Hi, our hospital and office customers want something that carries medicines, samples and post between departments without tying up a porter. Please design an indoor delivery robot with an enclosed, locked cabinet. We'd build about 300 a year, at a middle-of-the-market price. Staff load it from one side while standing in the corridor, so an open door mustn't stick out more than 400 mm, and it has to survive someone leaning on its edge with 150 N. It carries 100 kg: 40 kg at the bottom and 30 kg on each of two levels above, in boxes up to 200 mm tall, with at least 220 litres in all. People will sometimes put everything in one half. A burst 3-litre bag mustn't reach the electronics.

It must turn on the spot in a 1.1 m corridor and stay within 1,000 mm long, 600 mm wide, 1,550 mm high and 115 kg empty. Fully loaded it does 1.25 m/s on the flat, climbs 5 degree ramps and crosses 10 mm lift sills. One charge lasts nine hours at an average of 100 W. It mustn't run into people or drive down stairs. It charges itself at the docks we already have: two contacts in the middle, 102 and 151 mm above the floor, 54.6 V and up to 6 A. The dock is open below 90 mm.

With a flat battery, staff must still be able to get the goods out and roll the robot away. Patients meet it at night, so give it a friendly front. We'll later sell the same base with other cabinets, so the cabinet has to come off as one unit.

---

**What the brief loads onto the wheels**

I budget 90 kg empty, but size the drives for 101 kg in case it grows, so 201 kg loaded. A 5 degree ramp takes 201 × 9.81 × sin 5° = 172 N, starting at 0.3 m/s² takes 60 N, and rolling at 2% takes 39 N. That makes about 272 N, or 13.6 N m on each of two 200 mm wheels.

**Staying on the floor and turning on the spot**

1. *Drive wheels in the middle, a castor at each corner.* With the drive axle at one end, over a castor row 327 mm from the middle, the far corner would sweep a circle of more than 1,500 mm. In the middle, the rear skin's corners set it at 951 mm.

2. *Rockers instead of springs.* Six wheels on a rigid frame would leave the drive wheels hanging at the foot of a ramp. Springs that give them the 720 N they need loaded would take all but 163 N of the empty robot's 883 N off the castors. So each drive wheel shares a pivoted arm with a rear castor, and the weight sets the grip. I estimate 360 N per drive wheel loaded. The ramp then needs a friction of 272 / 720 = 0.38.

3. *Four degrees of swing.* At a ramp's foot the drive wheel leaves the castors' plane by about 14 mm. Four degrees gives about 17 mm, and rubber buffers end the travel.

4. *Pivots 170 mm behind the axle.* The middle of the bay's rear half is 167 mm back, so goods piled there stand over the pivots. The nose should lift only at about 1.6 m/s², against 1.2 for the ramp and starting together. This is an estimate to be tested.

**Fitting two drives between the wheels**

5. *Right-angle gearboxes.* From an arm's inner face to the robot's middle there are 156 mm. Motor, brake and encoder take 122, which leaves 34 for an in-line reducer. A right-angle planetary gearbox turns the motor along the robot.
   - Torque: 0.64 N m × 25 × 0.9 = 14.4 N m, rated 14, with 29 at the peak.
   - Speed: 3,000 / 25 = 120 rpm, or 1.26 m/s.
   - Brake: 1 N m × 25 on each wheel gives 500 N, or at most 2.5 m/s² loaded, and holds the ramp's 172 N.

6. *The gearbox carries no weight.* Two 6204 bearings sit in a turned housing that reaches into the dished wheel. The wheel's middle is 10 mm outside the outer bearing's middle, so that bearing takes 360 × 36 / 26 = 500 N. A side force of 180 N at the floor adds 180 × 100 / 26 = 690 N, and the sum is still far below its rating. The keyed stub floats in the gearbox.

**Seeing people, stairs and the dock**

7. *An open slot all round.* Two 270 degree scanners at opposite corners look out between 238 and 278 mm. Four 25 mm posts carry everything above. One scanner on the nose would be blind to the rear.

8. *Other heights.* Two depth cameras watch the way ahead up to the robot's full height; eight twin sonars and a bumper watch below the scan plane. Four floor sensors look down at 45 degrees and give 250 mm of warning. At 0.7 m/s, with 0.1 s delay and 1.5 m/s² of braking, the robot stops in about 235 mm. Full speed needs about 660 mm, so it is allowed only forward, over floor that the cameras have seen.

9. *Charging bars at the dock's two heights.* The current leaves each bar through a brass stud, metal on metal. The bumper leads the bars by 7 mm, and passes under the dock at 55 to 81 mm.

**A cabinet for careless hands**

10. *Two doors.* One leaf across the opening would reach over 700 mm into the corridor. Two reach 353 mm each, with the brush strips on their edges.

11. *A slotted stay on each door.* 150 N at the edge, 358 mm from the hinge, against the stay's 64 mm lever makes 840 N. The 3 mm stainless stay has 29 mm² beside its slot, so it sees 29 MPa. A welded doubler takes the pull into the door.

12. *A welded frame of 25 mm aluminium tube*, with steel liners and screwed-on skins. Formed plastic alone would not carry hinges and 100 kg. Two shelves leave at least 219 mm over their lips, even under the locks.

13. *A tub as the floor.* It holds 661 × 465 × 50 mm, or 15.4 litres, and its rim is sealed to liners and doors. A rim of 15.5 mm would do on the level, but keep only about 0.6 litre on a 5 degree ramp. Boxes are lifted over the rim, with 217 mm of room under the lower shelf. The lowest screws of the liners and the fascia sit above it.

14. *Unplugged and lifted off.* The cabinet stands on four M8 bolts at 500 × 380 mm and two dowels, with one power and one data connector.

15. *Two keys for a dead robot.* One at the tail pulls both brakes open by cable. One high at the rear draws the rear door's bolt; the front lock's slide is then in reach.

16. *A face.* Opal LED eyes shine through a black acrylic panel, which also hides the upper camera.

**Power**

17. 48 V × 24 Ah = 1,152 Wh. Using 80% at 100 W gives 9.2 hours. The pack slides out at the tail.

**Making 300 a year**

- Chassis: mostly 4 mm S235, laser cut, folded, welded and powder coated. Pivot eyes are reamed in line after welding.
- Flat covers, deck, shelves and doors: 5052 sheet, laser cut and folded. Edges that hands meet are broken.
- Side covers, upper shell, fascia and roof: vacuum-formed ABS, which needs cheap tools, 3 degrees of draft and routed rims.
- Arms, housings, hubs and axles: milled or turned.
- Only small pieces such as sonar pods and tyres justify closed moulds.
- Bought: motors, gearboxes, brakes, encoders, bearings, castors, hinges, locks, battery, sensors, screen, computer and driver.

**Leads**

- Motor leads pass the chassis in grommets and run along its middle to the arms.
- Battery leads are tied along the rails. Cabinet leads climb behind the rear skin.
- No wire crosses a door hinge.

**Assembly and service**

1. Weld and coat the chassis; fit brake release, runners, posts, driver, front castors and buffers.
2. Build each arm with drive and rear castor on the bench; pin it in from below.
3. Fit battery straps, hood, nose panel and side covers.
4. Fit the electronics pan, deck and upper shell.
5. Bolt down the cabinet frame; fit liners, tub, shelves, doors and locks.
6. Fit fascia, rear skin, top plate, roof and far side.
7. Slide in the battery and close the tail.

For service, the nose panel draws off to bare the driver. With the tub out, the electronics are reached through the deck's window.

**Check against the brief**

The model that follows lacks the depth cameras for the robot's sides and rear, the lever that frees the brakes, a tub rim high enough for starting up a ramp, and a proven way to hold the nose down when someone leans on the rear door; all four hold up release.

- Size: met. 897 × 502 × 1,365 mm, of 1,000 × 600 × 1,550; castors swung outward on both sides make the width about 517 mm.
- Turning: met, 951 of 1,100 mm.
- Empty mass: not shown yet. 90 kg is a budget, still inside 115 if it grows to the 101 kg that the drives are sized for; the pieces are to be summed and the robot weighed.
- Bay: met, about 260 litres gross for 220; 200 mm boxes pass on all levels.
- 100 kg on three levels: designed for; shelves to be load tested.
- Door reach: met, 353 of 400 mm.
- Locked, loaded from one side: drawn so, with a motor lock on each door; forcing them is to be tested.
- Door edge load: the stay sees only 29 MPa and yields at about 205; its bracket, the hinges and the frame are to be tested. On the rear door 150 N also lifts the empty robot's nose, about pivots 100 mm high, from 100 + 135 × 1,100 / 150 = 1,090 mm up: weight must move forward, or the buffers be shown to catch it.
- Speed: met, 1.26 m/s with new tyres, but only forward over seen floor; tyres worn by 1 mm would fall just short, so the driver then turns the motors at 3,015 rpm. Reverse is held to 0.15 m/s.
- Ramp: met for torque, 13.6 of 14 N m. The continuous margin is thin; the peak is double. Grip is to be tested.
- Sills: crossed squarely, all six wheels stay down; crossed askew, one front castor may lift. Climbing 10 mm loaded from a standstill is to be tested, but fails with the goods in the front half: they alone put 720 N on the front castors, which with the robot's own weight need more than 0.75 × 720 = 540 N to climb, and the drive wheels carry 530 N. The robot must then take a run-up, or get larger castors.
- Everything in one half: to be tested on the ramp. In the front half, 100 kg takes about 190 N off the drive wheels, and the ramp then needs a friction of 272 / 530 = 0.51. With 100 kg in the rear half, braking in reverse from 0.3 m/s may lift the front castors by about 6 mm. Reverse is therefore held to 0.15 m/s: the lift falls with the square of the speed, to 6 / 4 = 1.5 mm, which is to be tested too.
- Spill: the tub has room for 3 litres, on the level and at steady speed on a 5 degree ramp; what runs down doors and liners from a shelf is to be tested. On the ramp 3 litres stand √(2 × 3,000,000 × tan 5° / 465) = 34 mm deep, or 34 × √2 = 48 mm with boxes over half the floor, and the rim is 50 mm high. Starting uphill at 0.3 m/s² makes it 48 × √(1 + 0.3 / (9.81 × tan 5°)) = 56 mm, so the rim and the screws just above it must go higher; sloshing under harder braking is to be tested. A fuller tub still leans on the foam seals, and is to be tested so.
- Nine hours: met by calculation with a new pack, 9.2; an aged pack has to be drained further than 80%.
- People and stairs: missed beside and behind the robot, where nothing above the scan plane is seen. Depth cameras must cover those sides too; their places, and the computer's room for them, have to be worked out. The rest is to be tested. Stopping distances fit the sensors' view on the level by 15 mm, if the assumed delay and the grip with goods in the front half prove true, but down a 5 degree ramp the floor sensors alone allow only about 0.5 m/s, and the controller holds the robot to that.
- Dock: heights met; docking and charging at 54.6 V and 6 A to be tested.
- Flat battery: met for the goods, with a key. Rolling the robot away is missed: a second key frees the brakes, but it stays turned, and on a ramp the robot would run off with 172 − 39 = 133 N. This key must give way to a lever at pushing height that only a key unlocks and that closes the brakes when let go. The lever's place, and a cable that unhooks when the cabinet comes off, have to be worked out. The push it takes to roll the robot is to be tested.
- Removable cabinet: met as drawn, with four bolts and two plugs; the brake lever's cable stays open.
- Friendly front: to be tried on patients.
- Price: not costed; parts and work have to be added up, and the buyer has to be asked for a target.

design.py (build123d, millimetres) builds the pieces and their assembly, and ends with product, the parts list, where each made piece names the folder of its shop programs. Its other words: bodies: what moves as one, the first standing still; joins: how the copies of a body hold; joints: a tree, each at 0 in the pose drawn; stops: copies that meet at the end of a range; loops: pins that close a linkage; couples: gears, screws, belts and cables; followers: pushed along until they touch; rolls: how it runs on the floor; springs: their two ends; cables: drawn only; order: each copy with the way it comes from, and how far; show: about six seconds of the product at work; along: threaded on before the wire is fixed; carries: the load of its use; yearly: how many are made in a year; spec: the ratings, loads, sizes and flows of such a product; drives: what moves each axis; tools: tool points with their payload. Part 1 of 5:

FILE: design.py
"""Enclosed cabinet delivery robot: a two-door cabinet on a differential-drive base. The face looks to -x, the doors to -y."""
import math
from functools import cache

from build123d import *


def sin(angle): return math.sin(math.radians(angle))
def cos(angle): return math.cos(math.radians(angle))
def tan(angle): return math.tan(math.radians(angle))
def four(x, y): return [(i * x, j * y) for i in (-1, 1) for j in (-1, 1)]
def ring(r, angles): return [(r * cos(a), r * sin(a)) for a in angles]


UP, DOWN, FRONT, REAR, LEFT, RIGHT = (0, 0, 1), (0, 0, -1), (-1, 0, 0), (1, 0, 0), (0, -1, 0), (0, 1, 0)
SIDES = (-1, 1)
HALF_W, DRAFT, GLUE, RIM_GAP = 250, 3, 0.2, 0.3  # formed shells have a glue line, and their trimmed rims stand free
CLEAR = {3: 3.4, 4: 4.5, 5: 5.5, 6: 6.6, 8: 9}
PITCH = {3: 0.5, 4: 0.7, 5: 0.8, 6: 1, 8: 1.25}
PANEL_HOLE, PANEL_THREAD, GROMMET_HOLE, STANDOFF_HOLE = 22.3, 22, 20, 4.2
CLINCH = {4: (5.4, 7.9), 5: (6.4, 8.7)}  # self-clinching nuts: hole, body
RIVET_NUT = {4: (6, 7.5, 4.5, 9), 5: (7, 9, 5, 10.5)}  # countersunk rivet nuts as set: hole, head, start and end of the thread
TIE_BASE, TIE_BORE, TIE_OFF = 19, 16, 13
EDGE_BREAK = 0.3

# Drive module: z runs outward along the axle from the arm's outer face
WHEEL_D, WHEEL_W, TRACK, RIM_D, TYRE_EDGE = 200, 50, 430, 152, 8
AXLE_Z, ARM_Y = WHEEL_D / 2, 180
WHEEL_IN = TRACK / 2 - WHEEL_W / 2 - ARM_Y
WHEEL_OUT = WHEEL_IN + WHEEL_W
DISH_D, WEB_IN, WEB_OUT = 136, 36, 58
AXLE_D, COLLAR_D, STUB_D, COLLAR_Z, STUB_END, AXLE_END = 20, 26, 16, -16, -62, 57.5
STUB_PLAY, STUB_FLOAT = 0.06, 2  # only the wheel bearings locate the axle: its keyed stub floats in the gearbox
SEAT_FIT, SLIP_FIT, SEAT_D, DOWEL_HOLE = 0.01, 0.03, 46.98, 7.97  # bearing seats k6 and N7
BEARING_D, BEARING_W, RACE_D, BEARING_Z = 47, 14, 28.6, (-8, 18)  # bearing 6204
BEARING_END = BEARING_Z[1] + BEARING_W
WHEEL_KEY, STUB_KEY = (6, 20, 3.5, 46.5), (5, 25, 3, -44)  # DIN 6885: width, length, depth in the shaft, place
HUB_KEYWAY, WHEEL_KEY_TURNS = 2.8, (0, 180)  # the two keys press the hub's flanks with 27 MPa at the rated torque
PILOT_D, PILOT_L, FLANGE_D, FLANGE_T, HOUSING_D, HOUSING_END, LIP_D = 56, 14, 84, 8, 58, 35, 41
CLIP_GROOVE_D, CLIP_GROOVE_W, CLIP_T = 49.5, 1.85, 1.75  # DIN 472, 47 x 1.75
FLANGE_BOLTS = ring(35, (45, 135, 225, 315))  # 60 mm servo flange
GEAR_SIDE, GEAR_L, GEAR_NOSE, MOTOR_Z, RATIO = 62, 98, 55, -88, 25
MOTOR_SIDE, MOTOR_L, BRAKE_D, BRAKE_L, ENCODER_D, ENCODER_L = 60, 75, 56, 29, 38, 18
BRAKE_BOLTS, ENCODER_BOLTS = ring(24, (0, 120, 240)), ring(14, (90, 270))
LEVER_Z, LEVER_L, LEVER_SWING, PULL_CABLE = 8, 62, 8, 4  # the brake's hand release

# Castors
CASTOR_X, CASTOR_Y, CASTOR_D, CASTOR_W, CASTOR_H, TRAIL = 327, 170, 100, 32, 128, 38
CASTOR_PLATE, CASTOR_BOLTS, PAD_T = (100, 85), four(40, 30), 10

# Rockers: a swing arm carries a drive wheel ahead of its pivot and a rear castor behind it; x and z are the robot's
# The body stands on the front castors and the pivots; these lie behind the middle of the bay's rear half, so that goods left there don't lift the nose on a ramp
# The drive wheels follow the floor 17 above and below the castors' plane
PIVOT_X, PIVOT_Z, SWING = 170, AXLE_Z, 4
ARM_T, ARM_BOSS_R, ARM_EYE, ARM_TOP, ARM_END, ARM_KNEE_X, PAD_SCREW_X = 24, 44, (20, 26), 160, 377, (245, 266), 38
ARM_HORN_X, ARM_SADDLE = (-30, 16), [(70, 124, 20), (200, 124, 30)]
ARM_MID_Y = ARM_Y - ARM_T / 2
TUBE_D, TUBE_L, TUBE_COLLAR, TUBE_PRESS, BUSH_D, BUSH_L, PIN_D, PIN_PLAY = 24, 45, 28, 0.05, 14, 12, 12, 0.05
FORK_T, FORK_GAP, FORK_W, FORK_EYE, PIN_HEAD, PIN_GROOVE, PIN_TIP = 5, 47.5, 40, 36, (16, 3), (11.5, 1.1), 3.5  # DIN 471, 12 x 1
ROD_D, STOP_X, BUFFER_D, BUFFER_H, BUFFER_STUD = 20, (0, CASTOR_X), 25, 15, 10  # a buffer is squeezed by 6 before the gearbox reaches the battery
BUFFER_Z = round(PIVOT_Z + (ARM_TOP - PIVOT_Z) / cos(SWING) + (STOP_X[1] + BUFFER_D / 2 - PIVOT_X) * tan(SWING), 1)
HORN_Z = round(PIVOT_Z + (BUFFER_Z - PIVOT_Z + (STOP_X[0] - BUFFER_D / 2 - PIVOT_X) * tan(SWING)) * cos(SWING), 1)

# Chassis
STEEL_T, CHASSIS_Z = 4, CASTOR_H + PAD_T
CHASSIS_TOP = CHASSIS_Z + STEEL_T
CHASSIS_W, CHASSIS_END, WHEEL_NOTCH, GEAR_NOTCH, NOSE_NOTCH = 245, 402, (108, 152), (-42, 54), (-384, 58)
ARM_SLOT, PAD_WINDOW, CHASSIS_WINDOW = (200, 15), (266, 387, 46), (-160, -62, 110)  # along x, then half the width
GUSSET, GUSSET_X, CROSS_BEARER, CROSS_BEARER_X = (34, 45), (18, 345), (300, 25), (-275, PIVOT_X + FORK_W / 2)
RAIL_X, RAIL_NOSE, RAIL_Y, RAIL_EDGE, RAIL_WINDOWS = (-390, 355), (-315, 16), 146, 186, [(-205, -105), (85, 150)]
RAIL_ARCH, RAIL_TAIL_Z = (68, 13), 165  # room for the gearbox and the rear castor's pad to rise
HOOD_SCREW_X, NOSE_TOP_SCREW_X, HOOD_SEAM_X = (-190, 90, 295), -300, -286
BATTERY, PACK_PLAY, STRAP_X, STRAP_W, STRAP_T, STRAP_SCREW_Y = (450, 178, 80), 1, 170, 30, 1.5, 114  # the pack slides out at the tail, between the posts
RUNNER, RUNNER_Y, RUNNER_PILOT, GUIDE_Z = (430, 20, 10), 42, 2.3, 190  # two runners lie under the pack, and two guide its sides
PACK_STOP, PACK_STOP_FOOT, PACK_STOP_SCREW, PACK_STOP_SET = (110, 12, 34), (30, 50), (20, 15), 4
BATTERY_Z, PACK_END = CHASSIS_TOP + RUNNER[2], BATTERY[0] / 2
STRAP_Y = BATTERY[1] / 2 + PACK_PLAY + RUNNER[2]
POST_D, POSTS, SPACER_TUBE = 25, four(250, 105), (20, 3)
MOTOR_LEADS, RELEASE_LEAD = [(-PACK_END - STEEL_T - TIE_OFF, s * 45) for s in SIDES], (330, -105)
SLOT_LEADS = [(x, s * y) for x, y in ((-255, 65), (285, 110)) for s in SIDES]

# Lower tier
BASE_L, BASE_R, SEAM_Y, BASE_LOW, BASE_TOP, HOOD_T = 416, 50, 196, 140, 238, 2
RAIL_TOP = BASE_TOP - HOOD_T
COVER_T, COVER_DEEP, COVER_EDGE, SKIRT_Z, SKIRT_X = 2.5, HALF_W - SEAM_Y - 1, 7, 73, (203, 274)
GROOVE_W, GROOVE_DEEP = 2, 0.6
GROOVES = [[(-178, 227), (-143, 192), (143, 192), (178, 227)], [(-160, 209), (160, 209)], [(-135, 179), (-20, 179)], [(-130, 164), (-60, 164)], [(-210, 88), (210, 88)]]
BLOCK, BLOCK_H, BLOCK_X = 20, 25, (-330, -140, 140, 330)
BLOCK_Y = HALF_W - COVER_T - BLOCK / 2
TONGUE, TONGUE_Z, TONGUE_FOLD, HOOD_R, NOSE_SCREW_Y, NOSE_Z, EAR_W = (115, 58), 52, 14, 3, 79, 126.5, 30
GUARD_X, GUARD_Y, GUARD_Z, GUARD_BRIM, GUARD_SCREW_X = (-392, -300), 72, 56, 16, (-380, -312)  # a channel behind the tongue
SONAR_D, SONAR_GAP, POD, POD_WALL, SONAR_SCREW = 22, 28, (58, 30, 9.5), 2, (0, -8)
SONAR_END, SONAR_SIDE = (103, 177), (221, 193)
BAR, BAR_GAP, BAR_EDGE, BAR_SCREW_X, BAR_SEAT = (84, 14, 12), 49, 4, 22, 3
# The 6 A pass from each bar through a brass stud to a ring terminal under a spring washer, all metal on metal and without thread lock; the bars' screws only hold them
STUD_AF, STUD_L, STUD_MALE, STUD_FEMALE, STUD_HOLE = 7, 20, 6, 8, 9
LUG_RING, LUG_BARREL, LUG_SLEEVE, LOCK_WASHER, BAR_WASHER = (8.5, 4.3, 0.8), (4, 7, 11.8), (4.9, 7.8, 18.3), (7.6, 4.1, 0.9), (9, 4.3, 0.8)  # barrel and sleeve: diameter, from, to
CONTACT_T, COLLAR, DOCK_EYE_D, DOCK_EYE_X = 10, (92, 21, 4.5), 13, (-31, 0, 31)
BUMPER, BUMPER_Z, BUMPER_SCREW_Y, BUMPER_THREAD, DOME_Z = (114, 26, 20), 68, 40, 10, 205  # the bumper leads the bars by 7, and switches within 3
# Cliff sensors look out and down through tabs of the nose and tail panels: they meet the floor 250 ahead of the castors' contact, and pass a swivelled tyre by 25
CLIFF, CLIFF_EYE, CLIFF_TAB, CLIFF_DIP, CLIFF_DOWN = (26, 12, 6), (5, 10), (30, 17), 45, 10.5  # eyes: diameter, spacing
CLIFF_Y, CLIFF_KNEE = SEAM_Y - CLIFF_TAB[0] / 2, BASE_LOW - 2.5
TAIL_PORTS, TAIL_TOP_SCREW, TAIL_LIP = (40, 200), (150, 205), 20  # key switch and charging socket on a panel that comes off
RELEASE_Z, RELEASE_L, RELEASE_CORE, RELEASE_CRANK, RELEASE_TURN, RELEASE_EAR, RELEASE_HOLE = 100, 45, 14, 6, 90, 44, 30  # a key pulls both brakes open without power

# Upper tier
PAN_Z, PAN_T, DECK_Z, DECK_T, DECK, DECK_FLANGE = 278, 3, 385, 5, (282, 226), (35, 7)  # flange: depth, inner radius
PAN_TOP, DECK_TOP = PAN_Z + PAN_T, DECK_Z + DECK_T
SHELL_T, SHELL_EDGE, SHELL_WINDOW, SHELL_SCREWS = 2.25, 7, (335, 208, 20), four(215, 217) + four(75, 217)
RECESS_Z, RECESS_LEAN, RECESS_W, RECESS_FLARE = 300, 15, 103, 35
WINDOW, WINDOW_T, WINDOW_UP, RANGER, LENS_GAP, LENS_HOLE = 60, 2, 37, (62, 55), 20, 50
# Two depth cameras stand on end, and see 87 degrees upright and 58 across. One lies square behind the window: from the floor 620 ahead of the nose to 58 degrees up.
# The other hangs behind the face panel and looks 15 degrees down; from 280 ahead, the two leave no gap up to the robot's full height
CAMERA, CAMERA_BACK, TOP_CAMERA_SHIFT, TOP_CAMERA_HOLE = (42, 23), 5, -9.5, (70, 1220)  # hole in the fascia: diameter, height
BRACKET_T, CAMERA_FOOT = 2, [(-361, -14), (-361, 14)]
LIDAR_D, LIDAR_AT, LIDAR_BOLTS = 57, (368, 198), ring(39, (-50, 45, 140))
FAN_AT, FAN_BOLTS, FAN_H, FILTER_T, VENTS_AT = (193, -130), four(25, 25), 25, 8, (-320, 120)  # the filter hangs under the pan, and is changed through the slot
MOUNTS, BOSS_D, BOSS_SPIGOT, DOWELS = four(250, 190), 24, (16, 9), [(-250, 0), (250, 0)]
DECK_WINDOW = (225, 170, 15)  # every unit on the pan is unscrewed through it
PLUG_X, PLUG_Y, PLUG_Z, PLUG_L, PLUG_FOOT = 200, (12, 58), 335, 62, [(184, -12), (184, 82)]  # the cabinet's two plugs lie level under it

# Electrical units: place, then length, width and height
UNITS = {"Servo driver": ((-316, 0, CHASSIS_TOP), (120, 150, 36)), "Contactor": ((-322, 104, CHASSIS_TOP), (80, 44, 50)), "Fuse holder": ((320, 107, CHASSIS_TOP), (80, 30, 26)),
         "Computer": ((-120, 105, PAN_TOP), (190, 120, 52)), "Radio": ((-150, 0, PAN_TOP), (110, 60, 24)), "Safety relay": ((90, 155, PAN_TOP), (130, 76, 24)),
         "Converter 24": ((88, -50, PAN_TOP), (140, 72, 32)), "Converter 12": ((88, -130, PAN_TOP), (140, 72, 32))}
UNIT_EAR, UNIT_FOOT, BAY_FOOT, SOCKET_H = 12, 2.5, 8, 6  # units on the chassis have tapped feet, and are screwed on from below
PCB_T, STANDOFF_L = 1.6, 12
POWER_PCB, POWER_AT, CONTROL_PCB, BASE_PCB_AT, ROOF_PCB_AT, PCB_MARGIN = (100, 130), (92, 55), (120, 70), (-150, -115), (130, 90), 5
POWER_PLUGS = {"J1": (-39, 45), "J2": (-41, -45), "J3": (41, 22), "J4": (41, 45), "J5": (41, -5), "J6": (41, -45), "J7": (-18, 52)}
CONTROL_PLUGS = {"J1": (-43, -27), "J2": (-11, -28), "J3": (2, -28), "J4": (-40, 28), "J5": (-20, 28), "J6": (-2, 28), "J7": (14, 28), "J8": (20, -28), "J9": (39, -28), "J10": (28, 28), "J11": (42, 28)}

# Cabinet frame and liner
FLOOR_Z, FLOOR_T, TOP_Z, TOP_T = 395, 3, 1280, 2
FRAME_Z, ROOF_Z = FLOOR_Z + FLOOR_T, TOP_Z + TOP_T
TUBE, TUBE_WALL, DOOR_TUBE_WALL, CARGO_L, FRAME_NEAR, FRAME_FAR = 25, 2, 3, 335, -224, 248
FRAME_X, NEAR_Y, FAR_Y, FRAME_MID = CARGO_L + TUBE / 2, FRAME_NEAR + TUBE / 2, FRAME_FAR - TUBE / 2, (FRAME_Z + TOP_Z) / 2
SILL_Z, HEAD_Z = FRAME_Z + TUBE, TOP_Z - TUBE
CROSS_Z, CROSS_MID, FASCIA_POST_Y, SKIN_POST_Y = (485, 800, TOP_Z - TUBE / 2), (FRAME_NEAR + FRAME_FAR) / 2, (-150, 150), (-180, 180)
RAIL_SCREW_X, SIDE_SCREW_X, SIDE_SCREW_DZ = (-250, 250), (-290, 0, 290), (-220, 220)
SHELF_DZ, LINER_DZ, LINER_T, BACK_T, SHELF_T, SHELF_H, SHELF_LIP, SHELF_SCREW_DOWN = (-135, 135), (-330, 330), 0.8, 0.5, 1.5, 26, 15, 15
SHELF_PLAY, SHELF_SLEEVE = 3, (10, 10)  # a shelf is screwed tight at the front, and rides on two sleeves at the rear
LINER_Y, SHELF_SET, RIB, RAIL_SLEEVE = (FRAME_NEAR, 247), 2, (30, 22, 14), (8, 1)
TRAY_T, TRAY_H, TRAY_GAP, TRAY_SEAL, SEAL_WASHER = 2.5, 52.5, 1, (10, 1.5), (10, 5.7, 1)  # on a 5 degree ramp 3 litres stand up to 48 deep; the lowest screws of liners and fascia clear the rim
TRAY_RIM, SILL_LAP = SILL_Z + TRAY_H, (10, 1)  # the doors seal at the tub's rim, and a flap under that seal laps the joint with the sill
BEARER_X, BEARER_SCREW_Y, FLOOR_WINDOW, FLOOR_LEADS = (-280, 0, 280), (-110, 110), (235, 172), [(312, y) for y in PLUG_Y]
TOP_LEADS = [(-385, -60), (CARGO_L + TUBE + TIE_OFF, 60), (0, -130)]

# Doors
DOOR_X, DOOR_Z, DOOR_T, DOOR_R, DOOR_GAP, DOOR_SWING = (2, 366.5), (400, 1268), 1.5, 11, 4, 105
JAMB_X, DOOR_MID = DOOR_X[1] + DOOR_GAP, sum(DOOR_Z) / 2
DOOR_PAN_X, DOOR_PAN_H, DOOR_PAN_T, DOOR_BACK = (9, 343), 858, 1.5, -227
HINGE_X, HINGE_Y, HINGE_DZ, HINGE_DOOR_BOLT, HINGE_FRAME_BOLT, LEAF_T = CARGO_L + TUBE, -243, (-330, 0, 330), (3.5, 26), 18, 3
LOCK_X, LOCK_Y, LOCK_H, LOCK_SCREW_X, BOLT_Y, BOLT, BOLT_OUT, LOCK_STROKE, EJECTOR_X = (36, 92), (-222, -196), 28, (62, 84), -209, 10, 11, 9, 73
LOCK_Z = HEAD_Z - LOCK_H / 2
SLIDE_X, SLIDE_T, SLIDE_W, FINGER, SLIDE_LUG, SHEATH_SEAT = (47, 73), 2, 8, (3, 4), 4, (6, 12, 10)  # the bolt carries a release slide; a cable's sheath is seated on the case, in line with its stroke
PULL_Y, PULL_WIRE, PULL_HOLE = LOCK_Y[1] + 7, 1.5, 10
STRIKE_X, STRIKE_T, STRIKE_H, STRIKE_SCREW, STRIKE_SET = (6, 32), 2, 26, (20, 7), 3
STAY_DOOR_X, STAY_FRAME_X, STAY_W, STAY_T, STAY_Z, STAY_PLAY = 296, 212, 20, 3, HEAD_Z - 7, 0.3  # 150 N on the open door's edge pulls the stay with 840 N
STAY_PIN, STAY_SHOULDER, STAY_HEAD_T, STAY_GROOVE = 8, 10, 1.5, (7.6, 0.9)  # DIN 471, 8 x 0.8
# A coil spring pinches the stay between nylon washers with 39 N: its drag of 16 to 24 N keeps the door where it is put, and the ejector overcomes 91 N
STAY_WASHER, STAY_SPRING, SPRING_FREE, SPRING_L, GUIDE_FLOAT = (20, 10.5, 2), (14, 1.4, 3), 18, 11, 0.5  # spring: outside, wire, active coils; 5.6 N/mm
STAY_BRACKET_T, STAY_SCREW, DOUBLER, DOUBLER_AT = 4, (18, 1228), (110, 60, 10), (285, 1230)
STAY_ARM = (STAY_DOOR_X - HINGE_X, NEAR_Y - HINGE_Y)
STAY_OPEN = round(math.hypot(STAY_ARM[0] * cos(DOOR_SWING) - STAY_ARM[1] * sin(DOOR_SWING) + HINGE_X - STAY_FRAME_X, STAY_ARM[0] * sin(DOOR_SWING) + STAY_ARM[1] * cos(DOOR_SWING) - STAY_ARM[1]), 1)
GASKET = (5, 4.5)  # squeezed to 3, give or take 0.3; its 4 kPa and the ejector load the bolt with 18 N

# Fascia: x across, y up, z outward from its main face
FASCIA_X, FASCIA_T, CORNER_R, CHIN, CHIN_Z = -416, 2.5, 40, 7, (498, 530)
FASCIA_DEEP = -FASCIA_X - JAMB_X
CORNER_Y = HALF_W - FASCIA_DEEP * tan(DRAFT) - CORNER_R * tan(45 - DRAFT / 2)
FACE_W, FACE_Z, FACE_R, FACE_T, PLINTH_H, PLINTH_SLOPE = 196, 873, 35, 3, 4, (9, 31)
SCOOP_RIM, SCOOP_FLOOR, SCOOP_DEEP = (130, 590, 708, 22), (28, 666, 684, 7), 11
EYE_Y, EYE_Z, EYE_R, EYE_HOLE, EYE_PCB_D, EYE_BOSS_H = 92, 1082, 43, 108, 100, 10
EYE_DOTS = [(*ring(EYE_R, [172 - 20 * k])[0], 8 - 0.25 * k) for k in range(14)]  # x, y, diameter
EYE_BOLTS, EYE_PLUG = ring(28, (90, 210, 330)), (0, -12)
BAND_Z, BAND_T, BAND_END = 405, 3, [(0, 477), (14, 467), (28, 450), (42, 429), (56, 408)]  # angle round the corner, height
STRIP_Z, STRIP_T, STRIP_Y, STRIP_HALF, STRIP_INNER, STRIP_TIP = 697, 3, 190, 114, (13, 107), (44, 163)
FASCIA_POST_D = 20

# Rear and far side
REAR_X, SKIN_T, SIDE_T, STOP_Z, STOP_POST_Y, SPEAKER_Z, SPEAKER_BOLTS, SPEAKER_HOLE = 421.5, 1.5, 1.2, 1200, (-28, 28), 1080, four(34, 34), 4.2
# Without power a quarter turn of a key winds 9 of cable on its drum, and draws the rear lock's bolt back by its slide; the front lock's slide is then in reach
DOOR_KEY, KEY_DRUM, KEY_DRUM_Z, KEY_CASE_D = (-100, 1235), 10, (-43, -33), 21

# Roof: z from the top plate
ROOF_L, ROOF_W, ROOF_R, ROOF_H, EAVE_H, ROOF_IN, ROOF_TOP_R, ROOF_EDGE = 423, 248, 55, 56, 6, 62, 20, 9
TRIM_T, ROOF_T, ROOF_BLEND, STRIP_TOP = 2.2, 2.2, 4.7, 8
TAPE, ROOF_SEAT = (38, 320, 0.38), TRIM_T + 2 * GLUE  # tape bonds the trim to the roof's end slopes
ROOF_SLOPE = math.degrees(math.atan2(ROOF_H - EAVE_H, ROOF_IN))
TRIM_EDGE = [(197, -256), (197, -243, 6.5), (300, -240, 120), (361, -192, 25)]
SCREEN_TILT, LEDGE_Y, LEDGE_Z = 23, -230, 9
SCREEN, SCREEN_BODY, SCREEN_UP, SCREEN_HOLE = (262, 170, 2), (236, 134, 12, 6), 88, (121, -209, -76, 6.5)
BUTTON_AT, READER_AT = (-240, 46), (160, 40)  # along x, and up the slope
ROOF_POSTS = [(x, y) for x in (-310, 310) for y in (-70, 150)]


# ---------------------------------------------------------------- sketches and features

def at(x, y, z, way=UP, x_dir=None):
    """A place whose z points the given way."""
    return Plane((x, y, z), x_dir=x_dir or (RIGHT if abs(way[0]) == 1 else REAR), z_dir=way).location


def shifted(points, by, closed=True):
    """The corners of a line that runs 'by' to the left of the given one, and how it turns at each."""
    spots, out = [Vector(*p[:2]) for p in points], []
    for k, p in enumerate(spots):
        a, b = (p - spots[k - 1]).normalized(), (spots[(k + 1) % len(spots)] - p).normalized()
        a, b = (b if k == 0 and not closed else a), (a if k == len(spots) - 1 and not closed else b)
        left = Vector(-a.Y - b.Y, a.X + b.X) / (1 + a.dot(b))
        out.append((*tuple(p + left * by)[:2], math.copysign(1, a.cross(b).Z)))
    return out


def outline(points, inset=0):
    """A closed sketch through corners (x, y) or (x, y, radius), drawn in by inset."""
    if sum(p[0] * q[1] - q[0] * p[1] for p, q in zip(points, points[1:] + points[:1])) < 0:
        points = points[::-1]
    corners, spans = shifted(points, inset), []
    spots = [Vector(x, y) for x, y, _ in corners]
    for k, p in enumerate(spots):
        a, b = (spots[k - 1] - p).normalized(), (spots[(k + 1) % len(spots)] - p).normalized()
        r, half = points[k][2] - inset * corners[k][2] if len(points[k]) > 2 else 0, a.get_angle(b) / 2
        spans.append((p + a * r / tan(half), p + (a + b).normalized() * (r / sin(half) - r), p + b * r / tan(half)) if r > 0 else (p, None, p))
    with BuildSketch() as sketch:
        with BuildLine():
            for (first, middle, last), following in zip(spans, spans[1:] + spans[:1]):
                if middle is not None:
                    ThreePointArc(first, middle, last)
                if (following[0] - last).length > 1e-6:
                    Line(last, following[0])
        make_face()
    return sketch.sketch


def folded(points, t, r):
    """The section of bent sheet: one face runs through the points, the metal lies to their left, r is the inner radius."""
    other, ends = shifted(points, t, closed=False), (0, len(points) - 1)
    near = [p if k in ends else (*p, r + t * (other[k][2] > 0)) for k, p in enumerate(points)]
    far = [p[:2] if k in ends else (*p[:2], r + t * (p[2] < 0)) for k, p in enumerate(other)]
    return outline(near + far[::-1])


def both_sides(points):
    return [*points, *[(-p[0], *p[1:]) for p in reversed(points)]]


def panel(x0, x1, y0, y1, r=0, inset=0):
    return outline([(x0, y0, r), (x1, y0, r), (x1, y1, r), (x0, y1, r)], inset)


def turned(points):
    """The half section of a round piece, from (diameter, z)."""
    return Plane.XZ * outline([(p[0] / 2, *p[1:]) for p in points])


def block(x0, x1, y0, y1, z0, z1, mode=Mode.ADD):
    with Locations(((x0 + x1) / 2, (y0 + y1) / 2, (z0 + z1) / 2)):
        Box(abs(x1 - x0), abs(y1 - y0), abs(z1 - z0), mode=mode)


def pegs(d, z0, z1, spots=((0, 0),), mode=Mode.ADD, on=Plane.XY):
    with Locations(*[on.location * Pos(x, y, (z0 + z1) / 2) for x, y in spots]):
        Cylinder(d / 2, abs(z1 - z0), mode=mode)


def holes(d, z0, z1, spots=((0, 0),), on=Plane.XY):
    pegs(d, z0, z1, spots, Mode.SUBTRACT, on)


def slots(length, width, z0, z1, spots, on=Plane.XY):
    with BuildSketch(on.offset(z0)) as sketch:
        with Locations(*spots):
            SlotOverall(length, width)
    extrude(sketch.sketch, amount=z1 - z0, dir=on.z_dir, mode=Mode.SUBTRACT)


def pilot_depth(d, depth):
    return depth + 2.5 * PITCH[d]


def drilled(d, z, depth, spots=((0, 0),)):
    """Blind holes from z, depth along +z or -z, that end in the drill's point."""
    section = turned([(0, z), (d, z), (d, z + depth), (0, z + depth + math.copysign(0.3 * d, depth))])
    for x, y in spots:
        revolve(Pos(x, y) * section, Axis((x, y, 0), UP), mode=Mode.SUBTRACT)


def tapped(d, z, depth, spots=((0, 0),)):
    """Blind threads from z, depth along +z or -z, with the tap drill's run-out."""
    holes(d, z, z + depth, spots)
    drilled(d - PITCH[d], z, math.copysign(pilot_depth(d, abs(depth)), depth), spots)


def creases(body):
    """The edges at which two faces meet at a flat angle."""
    faces = {}
    for face in body.faces():
        for edge in face.edges():
            faces.setdefault(edge, []).append(face)
    return [edge for edge, two in faces.items() if len(two) == 2 and 4 < two[0].normal_at(edge @ 0.5).get_angle(two[1].normal_at(edge @ 0.5)) < 70]


ACROSS = Plane((0, 0, 0), x_dir=REAR, z_dir=LEFT)  # sketch x, z; its depth runs to -y


def grille(centre, radius, pitch):
    n = int(radius // pitch) + 1
    return [(centre[0] + x, centre[1] + y) for j in range(-n, n + 1) for i in range(-n, n + 1) if math.hypot(x := (i + j % 2 / 2) * pitch, y := j * pitch * cos(30)) <= radius]


def pcb_holes(size, centre=(0, 0)):
    return [(centre[0] + x, centre[1] + y) for x, y in four(size[0] / 2 - PCB_MARGIN, size[1] / 2 - PCB_MARGIN)]


def unit_holes(name, placed=True):
    (x, y, _), (length, width, _) = UNITS[name]
    spots = four((length - UNIT_EAR) / 2, width / 2 - 10) if width > 100 else [(s * (length - UNIT_EAR) / 2, 0) for s in SIDES]
    return [(u + x * placed, v + y * placed) for u, v in spots]


def units_on(z):
    return [p for name, (place, _) in UNITS.items() if place[2] == z for p in unit_holes(name)]


# ---------------------------------------------------------------- chassis

NOSE_EAR_X, TAIL_EAR_X = HOOD_T + CONTACT_T - BASE_L, BASE_L - HOOD_T
STRAP_SCREWS, BLOCK_SCREWS = four(STRAP_X, STRAP_SCREW_Y), [(x, s * BLOCK_Y) for s in SIDES for x in BLOCK_X]
LIDARS = [(s * LIDAR_AT[0], s * LIDAR_AT[1]) for s in SIDES]
LIDAR_SCREWS = [(x - s * u, y - s * v) for s, (x, y) in zip(SIDES, LIDARS) for u, v in LIDAR_BOLTS]
FAN_SCREWS = [(FAN_AT[0] + x, FAN_AT[1] + y) for x, y in FAN_BOLTS]
RUNNER_SCREWS, PACK_STOP_SCREWS = four(STRAP_X, RUNNER_Y), four(PACK_END - PACK_STOP_SCREW[0], PACK_STOP_SCREW[1])
NOSE_SCREWS, GUARD_SCREWS = [(s * NOSE_SCREW_Y, NOSE_Z) for s in SIDES], [(x, s * NOSE_SCREW_Y) for x in GUARD_SCREW_X for s in SIDES]
TAIL_SCREWS = NOSE_SCREWS + [(s * TAIL_TOP_SCREW[0], TAIL_TOP_SCREW[1]) for s in SIDES]
HOOD_SCREWS, NOSE_TOP_SCREWS, ROD_SCREWS = ([(x, s * ARM_MID_Y) for s in SIDES for x in row] for row in (HOOD_SCREW_X, [NOSE_TOP_SCREW_X], STOP_X))


def make_chassis_plate():
    front, rear, (notch_x, notch_y), (gear_x, gear_y) = NOSE_EAR_X + 2 * STEEL_T, CHASSIS_END, WHEEL_NOTCH, GEAR_NOTCH
    half = [(NOSE_NOTCH[0], NOSE_NOTCH[1], 4), (front, NOSE_NOTCH[1]), (front, CHASSIS_W, 45), (-notch_x, CHASSIS_W, 4), (-notch_x, notch_y, 6), (gear_x, notch_y, 4), (gear_x, gear_y, 12),
            (notch_x, gear_y, 12), (notch_x, CHASSIS_W, 4), (rear, CHASSIS_W, 50)]
    with BuildPart() as plate:
        extrude(Plane.XY.offset(CHASSIS_Z) * outline(half + [(p[0], -p[1], *p[2:]) for p in half[::-1]]), amount=STEEL_T)
        openings = [(*CHASSIS_WINDOW, 0, 15)] + [(*PAD_WINDOW, s * CASTOR_Y, 8) for s in SIDES] + [(ARM_SLOT[0], CASTOR_X, ARM_SLOT[1], s * ARM_MID_Y, 6) for s in SIDES]
        for x0, x1, wide, y, r in openings:
            extrude(Plane.XY.offset(CHASSIS_Z) * panel(x0, x1, y - wide, y + wide, r), amount=STEEL_T, mode=Mode.SUBTRACT)
        tail_ear = lambda low: [(TAIL_EAR_X, low), (TAIL_EAR_X, CHASSIS_TOP), (rear - 1, CHASSIS_TOP)]
        for ear in ([(front + 1, CHASSIS_TOP), (NOSE_EAR_X, CHASSIS_TOP), (NOSE_EAR_X, NOSE_Z - 10)], tail_ear(NOSE_Z - 10)):
            for s in SIDES:
                extrude(ACROSS.offset(s * NOSE_SCREW_Y) * folded(ear, STEEL_T, STEEL_T), amount=EAR_W / 2, both=True)
        for s in SIDES:
            extrude(ACROSS.offset(s * TAIL_TOP_SCREW[0]) * folded([(rear - 1, CHASSIS_Z), (TAIL_EAR_X, CHASSIS_Z), (TAIL_EAR_X, TAIL_TOP_SCREW[1] + 10)], STEEL_T, STEEL_T), amount=EAR_W / 2, both=True)
        extrude(ACROSS * folded(tail_ear(RELEASE_Z - RELEASE_EAR / 2), STEEL_T, STEEL_T), amount=RELEASE_EAR / 2, both=True)
        holes(CLINCH[5][0], -BASE_L, 0, NOSE_SCREWS, Plane.YZ)
        holes(4, 0, BASE_L, TAIL_SCREWS, Plane.YZ)
        holes(PANEL_HOLE, 0, BASE_L, [(0, RELEASE_Z)], Plane.YZ)
        for d, spots in ((CLEAR[8], POSTS), (CLEAR[5], BLOCK_SCREWS), (CLEAR[4], units_on(CHASSIS_TOP)), (CLEAR[3], RUNNER_SCREWS), (4, STRAP_SCREWS + GUARD_SCREWS), (GROMMET_HOLE, MOTOR_LEADS + [RELEASE_LEAD])):
            holes(d, CHASSIS_Z, CHASSIS_TOP, spots)
        slots(CLEAR[4] + PACK_STOP_SET, CLEAR[4], CHASSIS_Z, CHASSIS_TOP, PACK_STOP_SCREWS)
    return plate.part


def make_chassis_rail():
    """Runs from the front castor over the rocker's pivot to the rear castor; its flange carries the stops and the hood."""
    (start, end), (flange_x, nose_h) = RAIL_X, RAIL_NOSE
    with BuildPart() as rail:
        extrude(Plane.YZ.offset(start) * folded([(RAIL_EDGE, RAIL_TOP), (RAIL_Y, RAIL_TOP), (RAIL_Y, CHASSIS_TOP)], STEEL_T, STEEL_T), amount=end - start)
        cuts = [outline([(start, CHASSIS_TOP + nose_h), (flange_x, RAIL_TOP - 4 * STEEL_T, 6), (flange_x, RAIL_TOP), (start, RAIL_TOP)]), panel(GEAR_NOTCH[0], RAIL_ARCH[0], CHASSIS_Z - 10, CHASSIS_TOP + RAIL_ARCH[1], 6),
                panel(PAD_WINDOW[0], end + 20, CHASSIS_Z - 20, RAIL_TAIL_Z, 10)]
        for cut in cuts + [panel(x0, x1, CHASSIS_TOP + 22, RAIL_TOP - 30, 15) for x0, x1 in RAIL_WINDOWS]:
            extrude(ACROSS * cut, amount=-RAIL_EDGE, mode=Mode.SUBTRACT)
        holes(CLEAR[8], RAIL_TOP - STEEL_T, RAIL_TOP, [(x, ARM_MID_Y) for x in STOP_X])
        holes(4, RAIL_TOP - STEEL_T, RAIL_TOP, [(x, ARM_MID_Y) for x in (NOSE_TOP_SCREW_X, *HOOD_SCREW_X)])
    return rail.part


def make_left_chassis_rail():
    with BuildPart() as rail:
        add(make_chassis_rail())
        mirror(about=Plane.XZ, mode=Mode.REPLACE)
    return rail.part


def make_rail_gusset():
    """Backs the flange beside a stop."""
    with BuildPart() as gusset:
        extrude(outline([(0, -GUSSET[1]), (6, -GUSSET[1]), (GUSSET[0], -6), (GUSSET[0], 0), (5, 0), (0, -5)]), amount=STEEL_T)
    return gusset.part


def make_rail_rib():
    """Stands over the pivot fork, from the plate to the rail's flange."""
    high = RAIL_TOP - STEEL_T - CHASSIS_TOP
    with BuildPart() as rib:
        extrude(outline([(0, 5 - high), (5, -high), (GUSSET[0], -high), (GUSSET[0], 0), (5, 0), (0, -5)]), amount=STEEL_T)
    return rib.part


def make_cross_bearer():
    """Stands on edge under the plate from rail to rail, beside a pair of posts or the pivot forks."""
    half, deep = CROSS_BEARER[0] / 2, CROSS_BEARER[1]
    with BuildPart() as bearer:
        extrude(outline(both_sides([(half, 0), (half, -deep, 8)])), amount=STEEL_T)
    return bearer.part


def make_pivot_fork():
    half, top = FORK_GAP / 2 + FORK_T, CHASSIS_Z - PIVOT_Z
    with BuildPart() as fork:
        extrude(Plane.YZ * folded([(half, -FORK_EYE / 2), (half, top), (-half, top), (-half, -FORK_EYE / 2)], FORK_T, FORK_T), amount=FORK_W / 2, both=True)
        holes(PIN_D, -half, half, on=ACROSS)
    return fork.part


def pad(more=()):
    with BuildPart() as plate:
        with BuildSketch():
            RectangleRounded(CASTOR_PLATE[0] + 4, CASTOR_PLATE[1], 8)
            Circle(22, mode=Mode.SUBTRACT)
        extrude(amount=PAD_T)
        holes(8, 0, PAD_T, CASTOR_BOLTS + list(more))
    return plate.part


def make_castor_pad(): return pad()
def make_rocker_pad(): return pad((s * PAD_SCREW_X, ARM_MID_Y - CASTOR_Y) for s in SIDES)


POST_L, POST_THREAD = PAN_Z - CHASSIS_TOP, 22


def make_post():
    with BuildPart() as post:
        pegs(POST_D, 0, POST_L)
        chamfer(post.edges().filter_by(GeomType.CIRCLE), 0.5)
        tapped(8, 0, POST_THREAD)
        tapped(8, POST_L, -POST_THREAD)
    return post.part


def make_deck_spacer():
    with BuildPart() as spacer:
        with BuildSketch():
            Circle(SPACER_TUBE[0] / 2)
            Circle(SPACER_TUBE[0] / 2 - SPACER_TUBE[1], mode=Mode.SUBTRACT)
        extrude(amount=DECK_Z - PAN_TOP)
    return spacer.part


def make_battery_strap():
    y, high, foot = STRAP_Y, RUNNER[2] + BATTERY[2] + PACK_PLAY, STRAP_SCREW_Y + 8
    with BuildPart() as strap:
        extrude(Plane.YZ * folded([(-foot, 0), (-y, 0), (-y, high), (y, high), (y, 0), (foot, 0)], STRAP_T, STRAP_T), amount=STRAP_W / 2, both=True)
        holes(CLEAR[4], 0, STRAP_T, [(0, s * STRAP_SCREW_Y) for s in SIDES])
        holes(CLEAR[3], -foot, foot, [(0, GUIDE_Z - CHASSIS_TOP)], ACROSS)
    return strap.part


def make_battery_runner():
    """Its bevelled ends lead the pack on."""
    half, rise = RUNNER[0] / 2, RUNNER[2] / 2
    with BuildPart() as runner:
        extrude(ACROSS * outline(both_sides([(half + rise, -rise), (half - rise, rise)])), amount=RUNNER[1] / 2, both=True)
        holes(RUNNER_PILOT, -rise, rise, [(s * STRAP_X, 0) for s in SIDES])
    return runner.part


def make_battery_stop():
    """Set against the pack's end, x = 0; its foot lies under the pack."""
    width, low, high = PACK_STOP
    with BuildPart() as stop:
        extrude(ACROSS * folded([(-PACK_STOP_FOOT[0], 0), (STEEL_T, 0), (STEEL_T, high)], STEEL_T, STEEL_T), amount=PACK_STOP_FOOT[1] / 2, both=True)
        extrude(Plane.YZ * panel(-width / 2, width / 2, low, high, 3), amount=STEEL_T)
        holes(4, 0, STEEL_T, [(-PACK_STOP_SCREW[0], s * PACK_STOP_SCREW[1]) for s in SIDES])
    return stop.part


# ---------------------------------------------------------------- drive module

ARM_BORES, PAD_SCREWS = [(PILOT_D, (0, 0)), (TUBE_D, (PIVOT_X, PIVOT_Z - AXLE_Z))], [CASTOR_X + s * PAD_SCREW_X for s in SIDES]


def make_swing_arm():
    """x along the robot, y up from the axle; both sides take the same arm. Its horn and its back meet the buffers."""
    belly = [(-ARM_BOSS_R, AXLE_Z - ARM_BOSS_R, 36), (PIVOT_X + ARM_EYE[0], PIVOT_Z - ARM_EYE[1], 30), (ARM_KNEE_X[1], CHASSIS_Z, 20), (ARM_END, CHASSIS_Z, 3)]
    spine = [(-ARM_BOSS_R, AXLE_Z + 20, 30), *[(x, HORN_Z, 6) for x in ARM_HORN_X], *ARM_SADDLE, (ARM_KNEE_X[0], ARM_TOP, 20), (ARM_END, ARM_TOP, 3)]
    with BuildPart() as arm:
        extrude(Pos(0, -AXLE_Z) * outline(belly + spine[::-1]), amount=-ARM_T)
        for d, centre in ARM_BORES:
            holes(d, -ARM_T, 0, [centre])
        chamfer([e for e in arm.edges().filter_by(GeomType.CIRCLE) if e.is_closed], 0.5)
        holes(CLEAR[5], -ARM_T, 0, FLANGE_BOLTS)
        holes(CLEAR[8], -ARM_TOP, 0, [(x, -ARM_T / 2) for x in PAD_SCREWS], ACROSS)
    return arm.part


TUBE_Z = (-ARM_T, TUBE_L - ARM_T)
TUBE_OUTSIDE = [(TUBE_D - 0.6, TUBE_Z[0]), (TUBE_D + TUBE_PRESS, TUBE_Z[0] + 1), (TUBE_D + TUBE_PRESS, 0), (TUBE_COLLAR, 0), (TUBE_COLLAR, TUBE_Z[1] - 0.5), (TUBE_COLLAR - 1, TUBE_Z[1])]


def make_pivot_tube():
    with BuildPart() as tube:
        revolve(turned(TUBE_OUTSIDE + [(BUSH_D, TUBE_Z[1]), (BUSH_D, TUBE_Z[0])]), Axis.Z)
    return tube.part


PIN_GRIP = FORK_GAP + 2 * FORK_T + 0.3
PIN_OUTSIDE = [(PIN_D - 1.5, -PIN_GRIP - PIN_TIP), (PIN_D - PIN_PLAY, -PIN_GRIP - PIN_TIP + 0.75), (PIN_D - PIN_PLAY, 0), (PIN_HEAD[0], 0), (PIN_HEAD[0], PIN_HEAD[1])]


def make_pivot_pin():
    with BuildPart() as pin:
        revolve(turned(PIN_OUTSIDE + [(0, PIN_HEAD[1]), (0, PIN_OUTSIDE[0][1])]), Axis.Z)
        revolve(turned([(PIN_GROOVE[0], -PIN_GRIP), (PIN_HEAD[0], -PIN_GRIP), (PIN_HEAD[0], -PIN_GRIP - PIN_GROOVE[1]), (PIN_GROOVE[0], -PIN_GRIP - PIN_GROOVE[1])]), Axis.Z, mode=Mode.SUBTRACT)
    return pin.part


ROD_Z = BUFFER_Z + BUFFER_H
ROD_L, ROD_THREADS = RAIL_TOP - STEEL_T - ROD_Z, [(6, BUFFER_STUD + 2), (8, 15)]


def make_stop_rod():
    with BuildPart() as rod:
        pegs(ROD_D, 0, ROD_L)
        chamfer(rod.edges().filter_by(GeomType.CIRCLE), 0.5)
        for (d, depth), z, way in zip(ROD_THREADS, (0, ROD_L), (1, -1)):
            tapped(d, z, way * depth)
    return rod.part


HOUSING_PILOT = [(PILOT_D - SLIP_FIT - 1, -PILOT_L), (PILOT_D - SLIP_FIT, 0.5 - PILOT_L), (PILOT_D - SLIP_FIT, 0), (FLANGE_D, 0), (FLANGE_D, FLANGE_T)]
HOUSING_NOSE = [(HOUSING_D - 2, HOUSING_END), (HOUSING_D, HOUSING_END - 1), (HOUSING_D, FLANGE_T), (FLANGE_D, FLANGE_T)]
HOUSING_BORE = [(BEARING_D + 1, -PILOT_L), (SEAT_D, 0.5 - PILOT_L), (SEAT_D, BEARING_END), (LIP_D, BEARING_END), (LIP_D, HOUSING_END)]


def make_bearing_housing():
    with BuildPart() as housing:
        revolve(turned(HOUSING_PILOT + HOUSING_NOSE[-2::-1] + HOUSING_BORE[::-1]), Axis.Z)
        holes(CLIP_GROOVE_D, BEARING_Z[0] - CLIP_GROOVE_W, BEARING_Z[0])
        holes(CLEAR[5], 0, FLANGE_T, FLANGE_BOLTS)
    return housing.part


AXLE_OUTER = [(AXLE_D - SLIP_FIT - 1, AXLE_END), (AXLE_D - SLIP_FIT, AXLE_END - 0.5), (AXLE_D - SLIP_FIT, BEARING_END + 1), (AXLE_D + SEAT_FIT, BEARING_END), (AXLE_D + SEAT_FIT, BEARING_Z[0]),
              (COLLAR_D, BEARING_Z[0]), (COLLAR_D, COLLAR_Z)]
AXLE_STUB = [(STUB_D - STUB_PLAY - 1.6, STUB_END), (STUB_D - STUB_PLAY, STUB_END + 0.8), (STUB_D - STUB_PLAY, COLLAR_Z), (COLLAR_D, COLLAR_Z)]
AXLE_THREAD, SET_SCREW_Z = 20, 16


def key_seat(key, d, turn=0):
    """The floor of a keyway in a shaft: x along the shaft, z out of it."""
    return Rot(0, 0, turn) * at(d / 2 - key[2], 0, key[3], REAR, UP)


def make_axle():
    with BuildPart() as axle:
        revolve(turned(AXLE_OUTER + AXLE_STUB[-2::-1] + [(0, STUB_END), (0, AXLE_END)]), Axis.Z)
        tapped(8, AXLE_END, -AXLE_THREAD)
        for key, d, turn in [(WHEEL_KEY, AXLE_D, turn) for turn in WHEEL_KEY_TURNS] + [(STUB_KEY, STUB_D, 0)]:
            with BuildSketch(key_seat(key, d, turn)):
                SlotOverall(key[1], key[0])
            extrude(amount=key[0], mode=Mode.SUBTRACT)
    return axle.part


SPACER_BORE, BEARING_SPACER_L, WHEEL_SPACER_L = AXLE_D + 0.2, BEARING_Z[1] - BEARING_Z[0] - BEARING_W, WEB_IN - BEARING_END


def axle_spacer(length):
    with BuildPart() as spacer:
        pegs(COLLAR_D, 0, length)
        holes(SPACER_BORE, 0, length)
    return spacer.part


def make_bearing_spacer(): return axle_spacer(BEARING_SPACER_L)
def make_wheel_spacer(): return axle_spacer(WHEEL_SPACER_L)


HUB_INSIDE = [(DISH_D + 2, WHEEL_IN), (DISH_D, WHEEL_IN + 1), (DISH_D, WEB_IN), (AXLE_D + 1, WEB_IN), (AXLE_D, WEB_IN + 0.5), (AXLE_D, WEB_OUT)]
HUB_FACE = [(DISH_D + 2, WHEEL_OUT), (DISH_D - 6, WEB_OUT), (AXLE_D, WEB_OUT)]


def make_wheel_hub():
    with BuildPart() as hub:
        revolve(turned(HUB_INSIDE + HUB_FACE[-2::-1] + [(RIM_D, WHEEL_OUT), (RIM_D, WHEEL_IN)]), Axis.Z)
        block(-AXLE_D / 2 - HUB_KEYWAY, AXLE_D / 2 + HUB_KEYWAY, -WHEEL_KEY[0] / 2, WHEEL_KEY[0] / 2, WEB_IN, WEB_OUT, Mode.SUBTRACT)
    return hub.part


def make_tyre():
    with BuildPart() as tyre:
        revolve(turned([(RIM_D, WHEEL_IN), (WHEEL_D - 1, WHEEL_IN, TYRE_EDGE), (WHEEL_D, WHEEL_IN + WHEEL_W / 2), (WHEEL_D - 1, WHEEL_OUT, TYRE_EDGE), (RIM_D, WHEEL_OUT)]), Axis.Z)
    return tyre.part


# ---------------------------------------------------------------- base covers

def twin(x, y):
    return [(x + s * SONAR_GAP / 2, y) for s in SIDES]


CLIFF_EYES = [(s * CLIFF_EYE[1] / 2, 0) for s in SIDES]


def cliff_tab(end, side):
    """The middle of a sensor's eyes on its tab's outer face: x across, z along the beam."""
    return at(end * BASE_L, side * CLIFF_Y, CLIFF_KNEE, (end, 0, 0), (0, end, 0)) * Rot(CLIFF_DIP, 0, 0) * Pos(0, -CLIFF_DOWN)

def end_wall(section, end):
    """A bent sheet that ends the lower tier, with its tongue, the tabs of two cliff sensors and the holes of two sonars."""
    sonars, x = [(s * SONAR_END[0], SONAR_END[1]) for s in SIDES], end * BASE_L
    tab = [(x - end * CLIFF_TAB[1] * sin(CLIFF_DIP), CLIFF_KNEE - CLIFF_TAB[1] * cos(CLIFF_DIP)), (x, CLIFF_KNEE), (x, BASE_LOW + 1)]
    extrude(ACROSS * folded(section, HOOD_T, HOOD_R), amount=SEAM_Y, both=True)
    extrude(Plane.YZ * outline(both_sides([(SEAM_Y, BASE_TOP + 1), (SEAM_Y, BASE_LOW), (TONGUE[0], BASE_LOW, 6), (TONGUE[1], TONGUE_Z, 6)])), amount=BASE_L, both=True, mode=Mode.INTERSECT)
    for s in SIDES:
        extrude(ACROSS.offset(-s * CLIFF_Y) * folded(tab[::end], HOOD_T, HOOD_R), amount=CLIFF_TAB[0] / 2, both=True)
        holes(CLIFF_EYE[0], -HOOD_T, 0, CLIFF_EYES, Plane(cliff_tab(end, s)))
        low, high = Vector(x, s * TONGUE[1], TONGUE_Z), Vector(x, s * TONGUE[0], BASE_LOW)
        slant = Plane((low + high) / 2, x_dir=(-end, 0, 0), z_dir=(high - low) * (-s * end))  # x into the robot, y out over the tongue's edge
        extrude(slant * folded([(TONGUE_FOLD, HOOD_R + HOOD_T), (0, HOOD_R + HOOD_T), (0, -1)], HOOD_T, HOOD_R), amount=(high - low).length / 2 - 5, both=True)
    holes(SONAR_D + 0.4, -BASE_L, BASE_L, [p for s in sonars for p in twin(*s)], Plane.YZ)
    holes(CLEAR[3], -BASE_L, BASE_L, [(y + SONAR_SCREW[0], z + SONAR_SCREW[1]) for y, z in sonars], Plane.YZ)


def make_tail_panel():
    """The battery's hatch; the hood's end lies on its lip."""
    with BuildPart() as tail:
        end_wall([(BASE_L, TONGUE_Z), (BASE_L, RAIL_TOP), (BASE_L - TAIL_LIP, RAIL_TOP)], 1)
        holes(CLEAR[4], 0, BASE_L, TAIL_SCREWS, Plane.YZ)
        holes(PANEL_HOLE, 0, BASE_L, [(s * TAIL_PORTS[0], TAIL_PORTS[1]) for s in SIDES], Plane.YZ)
        holes(RELEASE_HOLE, 0, BASE_L, [(0, RELEASE_Z)], Plane.YZ)
    return tail.part


def make_base_hood():
    """Top of the lower tier; it ties the rails together."""
    with BuildPart() as hood:
        extrude(Plane.XY.offset(RAIL_TOP) * panel(HOOD_SEAM_X + 0.5, BASE_L - 5, -SEAM_Y, SEAM_Y, 1), amount=HOOD_T)
        for d, spots in ((POST_D + 2, POSTS), (GROMMET_HOLE, SLOT_LEADS), (CLEAR[4], HOOD_SCREWS), (17, ROD_SCREWS)):
            holes(d, RAIL_TOP, BASE_TOP, spots)
    return hood.part


def make_nose_panel():
    """Draws off forward, and leaves the driver and the contactor in the open."""
    with BuildPart() as nose:
        end_wall([(HOOD_SEAM_X, BASE_TOP), (-BASE_L, BASE_TOP), (-BASE_L, TONGUE_Z)], -1)
        holes(CLEAR[4], RAIL_TOP, BASE_TOP, NOSE_TOP_SCREWS)
        holes(CLEAR[5], -BASE_L, 0, NOSE_SCREWS, Plane.YZ)
        holes(PANEL_HOLE, -BASE_L, 0, [(0, DOME_Z)], Plane.YZ)
        holes(DOCK_EYE_D + 0.5, -BASE_L, 0, [(y, NOSE_Z) for y in DOCK_EYE_X], Plane.YZ)
        holes(CLEAR[4], -BASE_L, 0, [(s * BUMPER_SCREW_Y, BUMPER_Z) for s in SIDES], Plane.YZ)
        holes(10, -BASE_L, 0, [(0, BUMPER_Z)], Plane.YZ)
        with BuildSketch(Plane.YZ):
            with Locations(*[(0, NOSE_Z + s * BAR_GAP / 2) for s in SIDES]):
                SlotOverall(COLLAR[0] + 1, COLLAR[1] + 1)
        extrude(amount=-BASE_L, mode=Mode.SUBTRACT)
    return nose.part


def make_contact_guard():
    """Hangs under the chassis behind the tongue, round the lower bar's terminal and the bumper's lead."""
    (x0, x1), brim = GUARD_X, GUARD_Y + GUARD_BRIM
    section = [(brim, CHASSIS_Z - HOOD_T), (GUARD_Y, CHASSIS_Z - HOOD_T), (GUARD_Y, GUARD_Z)]
    with BuildPart() as guard:
        extrude(Plane.YZ.offset(x0) * folded(both_sides(section)[::-1], HOOD_T, HOOD_T), amount=x1 - x0, dir=REAR)
        holes(CLEAR[4], CHASSIS_Z - HOOD_T, CHASSIS_Z, GUARD_SCREWS)
    return guard.part


@cache
def side_cover_body(inset, deep=COVER_DEEP):
    """x along the robot, y up, z outward from the side."""
    nose, lip, lean = BASE_L - COVER_DEEP * tan(DRAFT), BASE_TOP - COVER_DEEP * tan(DRAFT), 100 * tan(DRAFT)
    with BuildPart() as body:
        extrude(ACROSS * outline(both_sides([(nose + lean, -100), (nose, 0, BASE_R)]), inset), amount=-2 * BASE_TOP)
        extrude(Plane.YZ * outline([(SKIRT_Z - 20, 10), (lip - lean / 10, 10), (lip + lean, -100), (SKIRT_Z - 30, -100)], inset), amount=2 * BASE_L, both=True, mode=Mode.INTERSECT)
        fillet([e for e in body.edges() if e.center().Z > -90 and (e.bounding_box().min.Y > lip - 10 or e.bounding_box().max.Y < SKIRT_Z - 10)], COVER_EDGE - inset)
        split(bisect_by=Plane.XY.offset(-deep))
    return body.part


SKIRT_EDGE = [(BASE_L + 10, BASE_LOW), (SKIRT_X[1], BASE_LOW, 8), (SKIRT_X[0], SKIRT_Z, 12)]


def make_side_cover():
    with BuildPart() as cover:
        add(side_cover_body(0))
        add(side_cover_body(COVER_T, COVER_DEEP + 5), mode=Mode.SUBTRACT)
        extrude(outline(both_sides([(BASE_L + 10, BASE_TOP + 10), *SKIRT_EDGE])), amount=2 * COVER_DEEP, both=True, mode=Mode.INTERSECT)
        holes(SONAR_D + 0.4, -5, 0, [p for s in SIDES for p in twin(s * SONAR_SIDE[0], SONAR_SIDE[1])])
        with BuildSketch():
            for line in GROOVES:
                for a, b in zip(line, line[1:]):
                    SlotCenterPoint(((a[0] + b[0]) / 2, (a[1] + b[1]) / 2), b, GROOVE_W)
        extrude(amount=-GROOVE_DEEP, mode=Mode.SUBTRACT)
    return cover.part


INSERT_HOLE, INSERT_L, INSERT_DEEP = 6, 10, 15


def make_cover_block():
    with BuildPart() as boss:
        block(-BLOCK / 2, BLOCK / 2, -BLOCK / 2, BLOCK / 2, 0, BLOCK_H)
        drilled(INSERT_HOLE, 0, INSERT_DEEP)
    return boss.part


def make_sonar_pod():
    with BuildPart() as pod:
        with BuildSketch():
            SlotOverall(*POD[:2])
        extrude(amount=POD[2], taper=1)
        fillet(pod.edges().group_by(Axis.Z)[-1], 1.5)
        with BuildSketch():
            SlotOverall(POD[0] - 2 * POD_WALL, POD[1] - 2 * POD_WALL)
        extrude(amount=POD[2] - POD_WALL, taper=1, mode=Mode.SUBTRACT)
        revolve(Pos(*SONAR_SCREW) * turned([(0, 0), (5.8, 0), (6.1, POD[2] - 1), (0, POD[2] - 1)]), Axis((*SONAR_SCREW, 0), UP))
        fillet(pod.edges().filter_by_position(Axis.Z, POD[2] - POD_WALL - 0.01, POD[2] - POD_WALL + 0.01), 0.6)
        revolve(Pos(*SONAR_SCREW) * turned([(0, 0), (2.4, 0), (2.2, POD[2] - 1), (0, POD[2] - 1)]), Axis((*SONAR_SCREW, 0), UP), mode=Mode.SUBTRACT)
        holes(SONAR_D + 0.4, 0, POD[2], twin(0, 0))
    return pod.part


BAR_SCREWS, BUMPER_SCREWS = four(BAR_SCREW_X, BAR_GAP / 2), [(s * BUMPER_SCREW_Y, BUMPER_Z - NOSE_Z) for s in SIDES]


def make_contact_block():
    """Insulates the charging bars and backs the bumper: x across, y up, z outward from the nose panel's inner face."""
    bars = [(0, s * BAR_GAP / 2) for s in SIDES]
    with BuildPart() as insulator:
        extrude(outline(both_sides([(56, 38, 6), (NOSE_SCREW_Y + 12, 10, 6), (NOSE_SCREW_Y + 12, -10, 6), (56, TONGUE_Z + 2 - NOSE_Z, 6)])), amount=-CONTACT_T)
        with BuildSketch():
            with Locations(*bars):
                SlotOverall(*COLLAR[:2])
        extrude(amount=COLLAR[2])
        with BuildSketch(Plane.XY.offset(BAR_SEAT)):
            with Locations(*bars):
                SlotOverall(BAR[0] + 0.6, BAR[1] + 0.6)
        extrude(amount=COLLAR[2], mode=Mode.SUBTRACT)
        holes(CLEAR[4], -CONTACT_T, BAR_SEAT, BAR_SCREWS + BUMPER_SCREWS)
        holes(STUD_HOLE, -CONTACT_T, BAR_SEAT, bars)
        holes(CLEAR[5], -CONTACT_T, 0, [(s * NOSE_SCREW_Y, 0) for s in SIDES])
        holes(DOCK_EYE_D + 0.4, -CONTACT_T, 0, [(x, 0) for x in DOCK_EYE_X] + [(0, BUMPER_Z - NOSE_Z)])
    return insulator.part


BAR_THREAD, BAR_HOLES = 8.2, [(k * BAR_SCREW_X, 0) for k in (-1, 0, 1)]


def make_charging_bar():
    with BuildPart() as bar:
        with BuildSketch():
            SlotOverall(*BAR[:2])
        extrude(amount=BAR[2])
        fillet(bar.edges().group_by(Axis.Z)[-1], BAR_EDGE)
        tapped(4, 0, BAR_THREAD, BAR_HOLES)
    return bar.part


# ---------------------------------------------------------------- upper tier

SHELL_H = DECK_TOP - PAN_Z + SHELL_T
RECESS = Plane((-BASE_L + (RECESS_Z - PAN_Z) * tan(DRAFT), 0, RECESS_Z), x_dir=LEFT, z_dir=(-cos(RECESS_LEAN), 0, sin(RECESS_LEAN)))  # x across, y up the slope
CAMERA_SEAT = Plane(RECESS.location * Pos(0, WINDOW_UP, -CAMERA_BACK - CAMERA[1]))
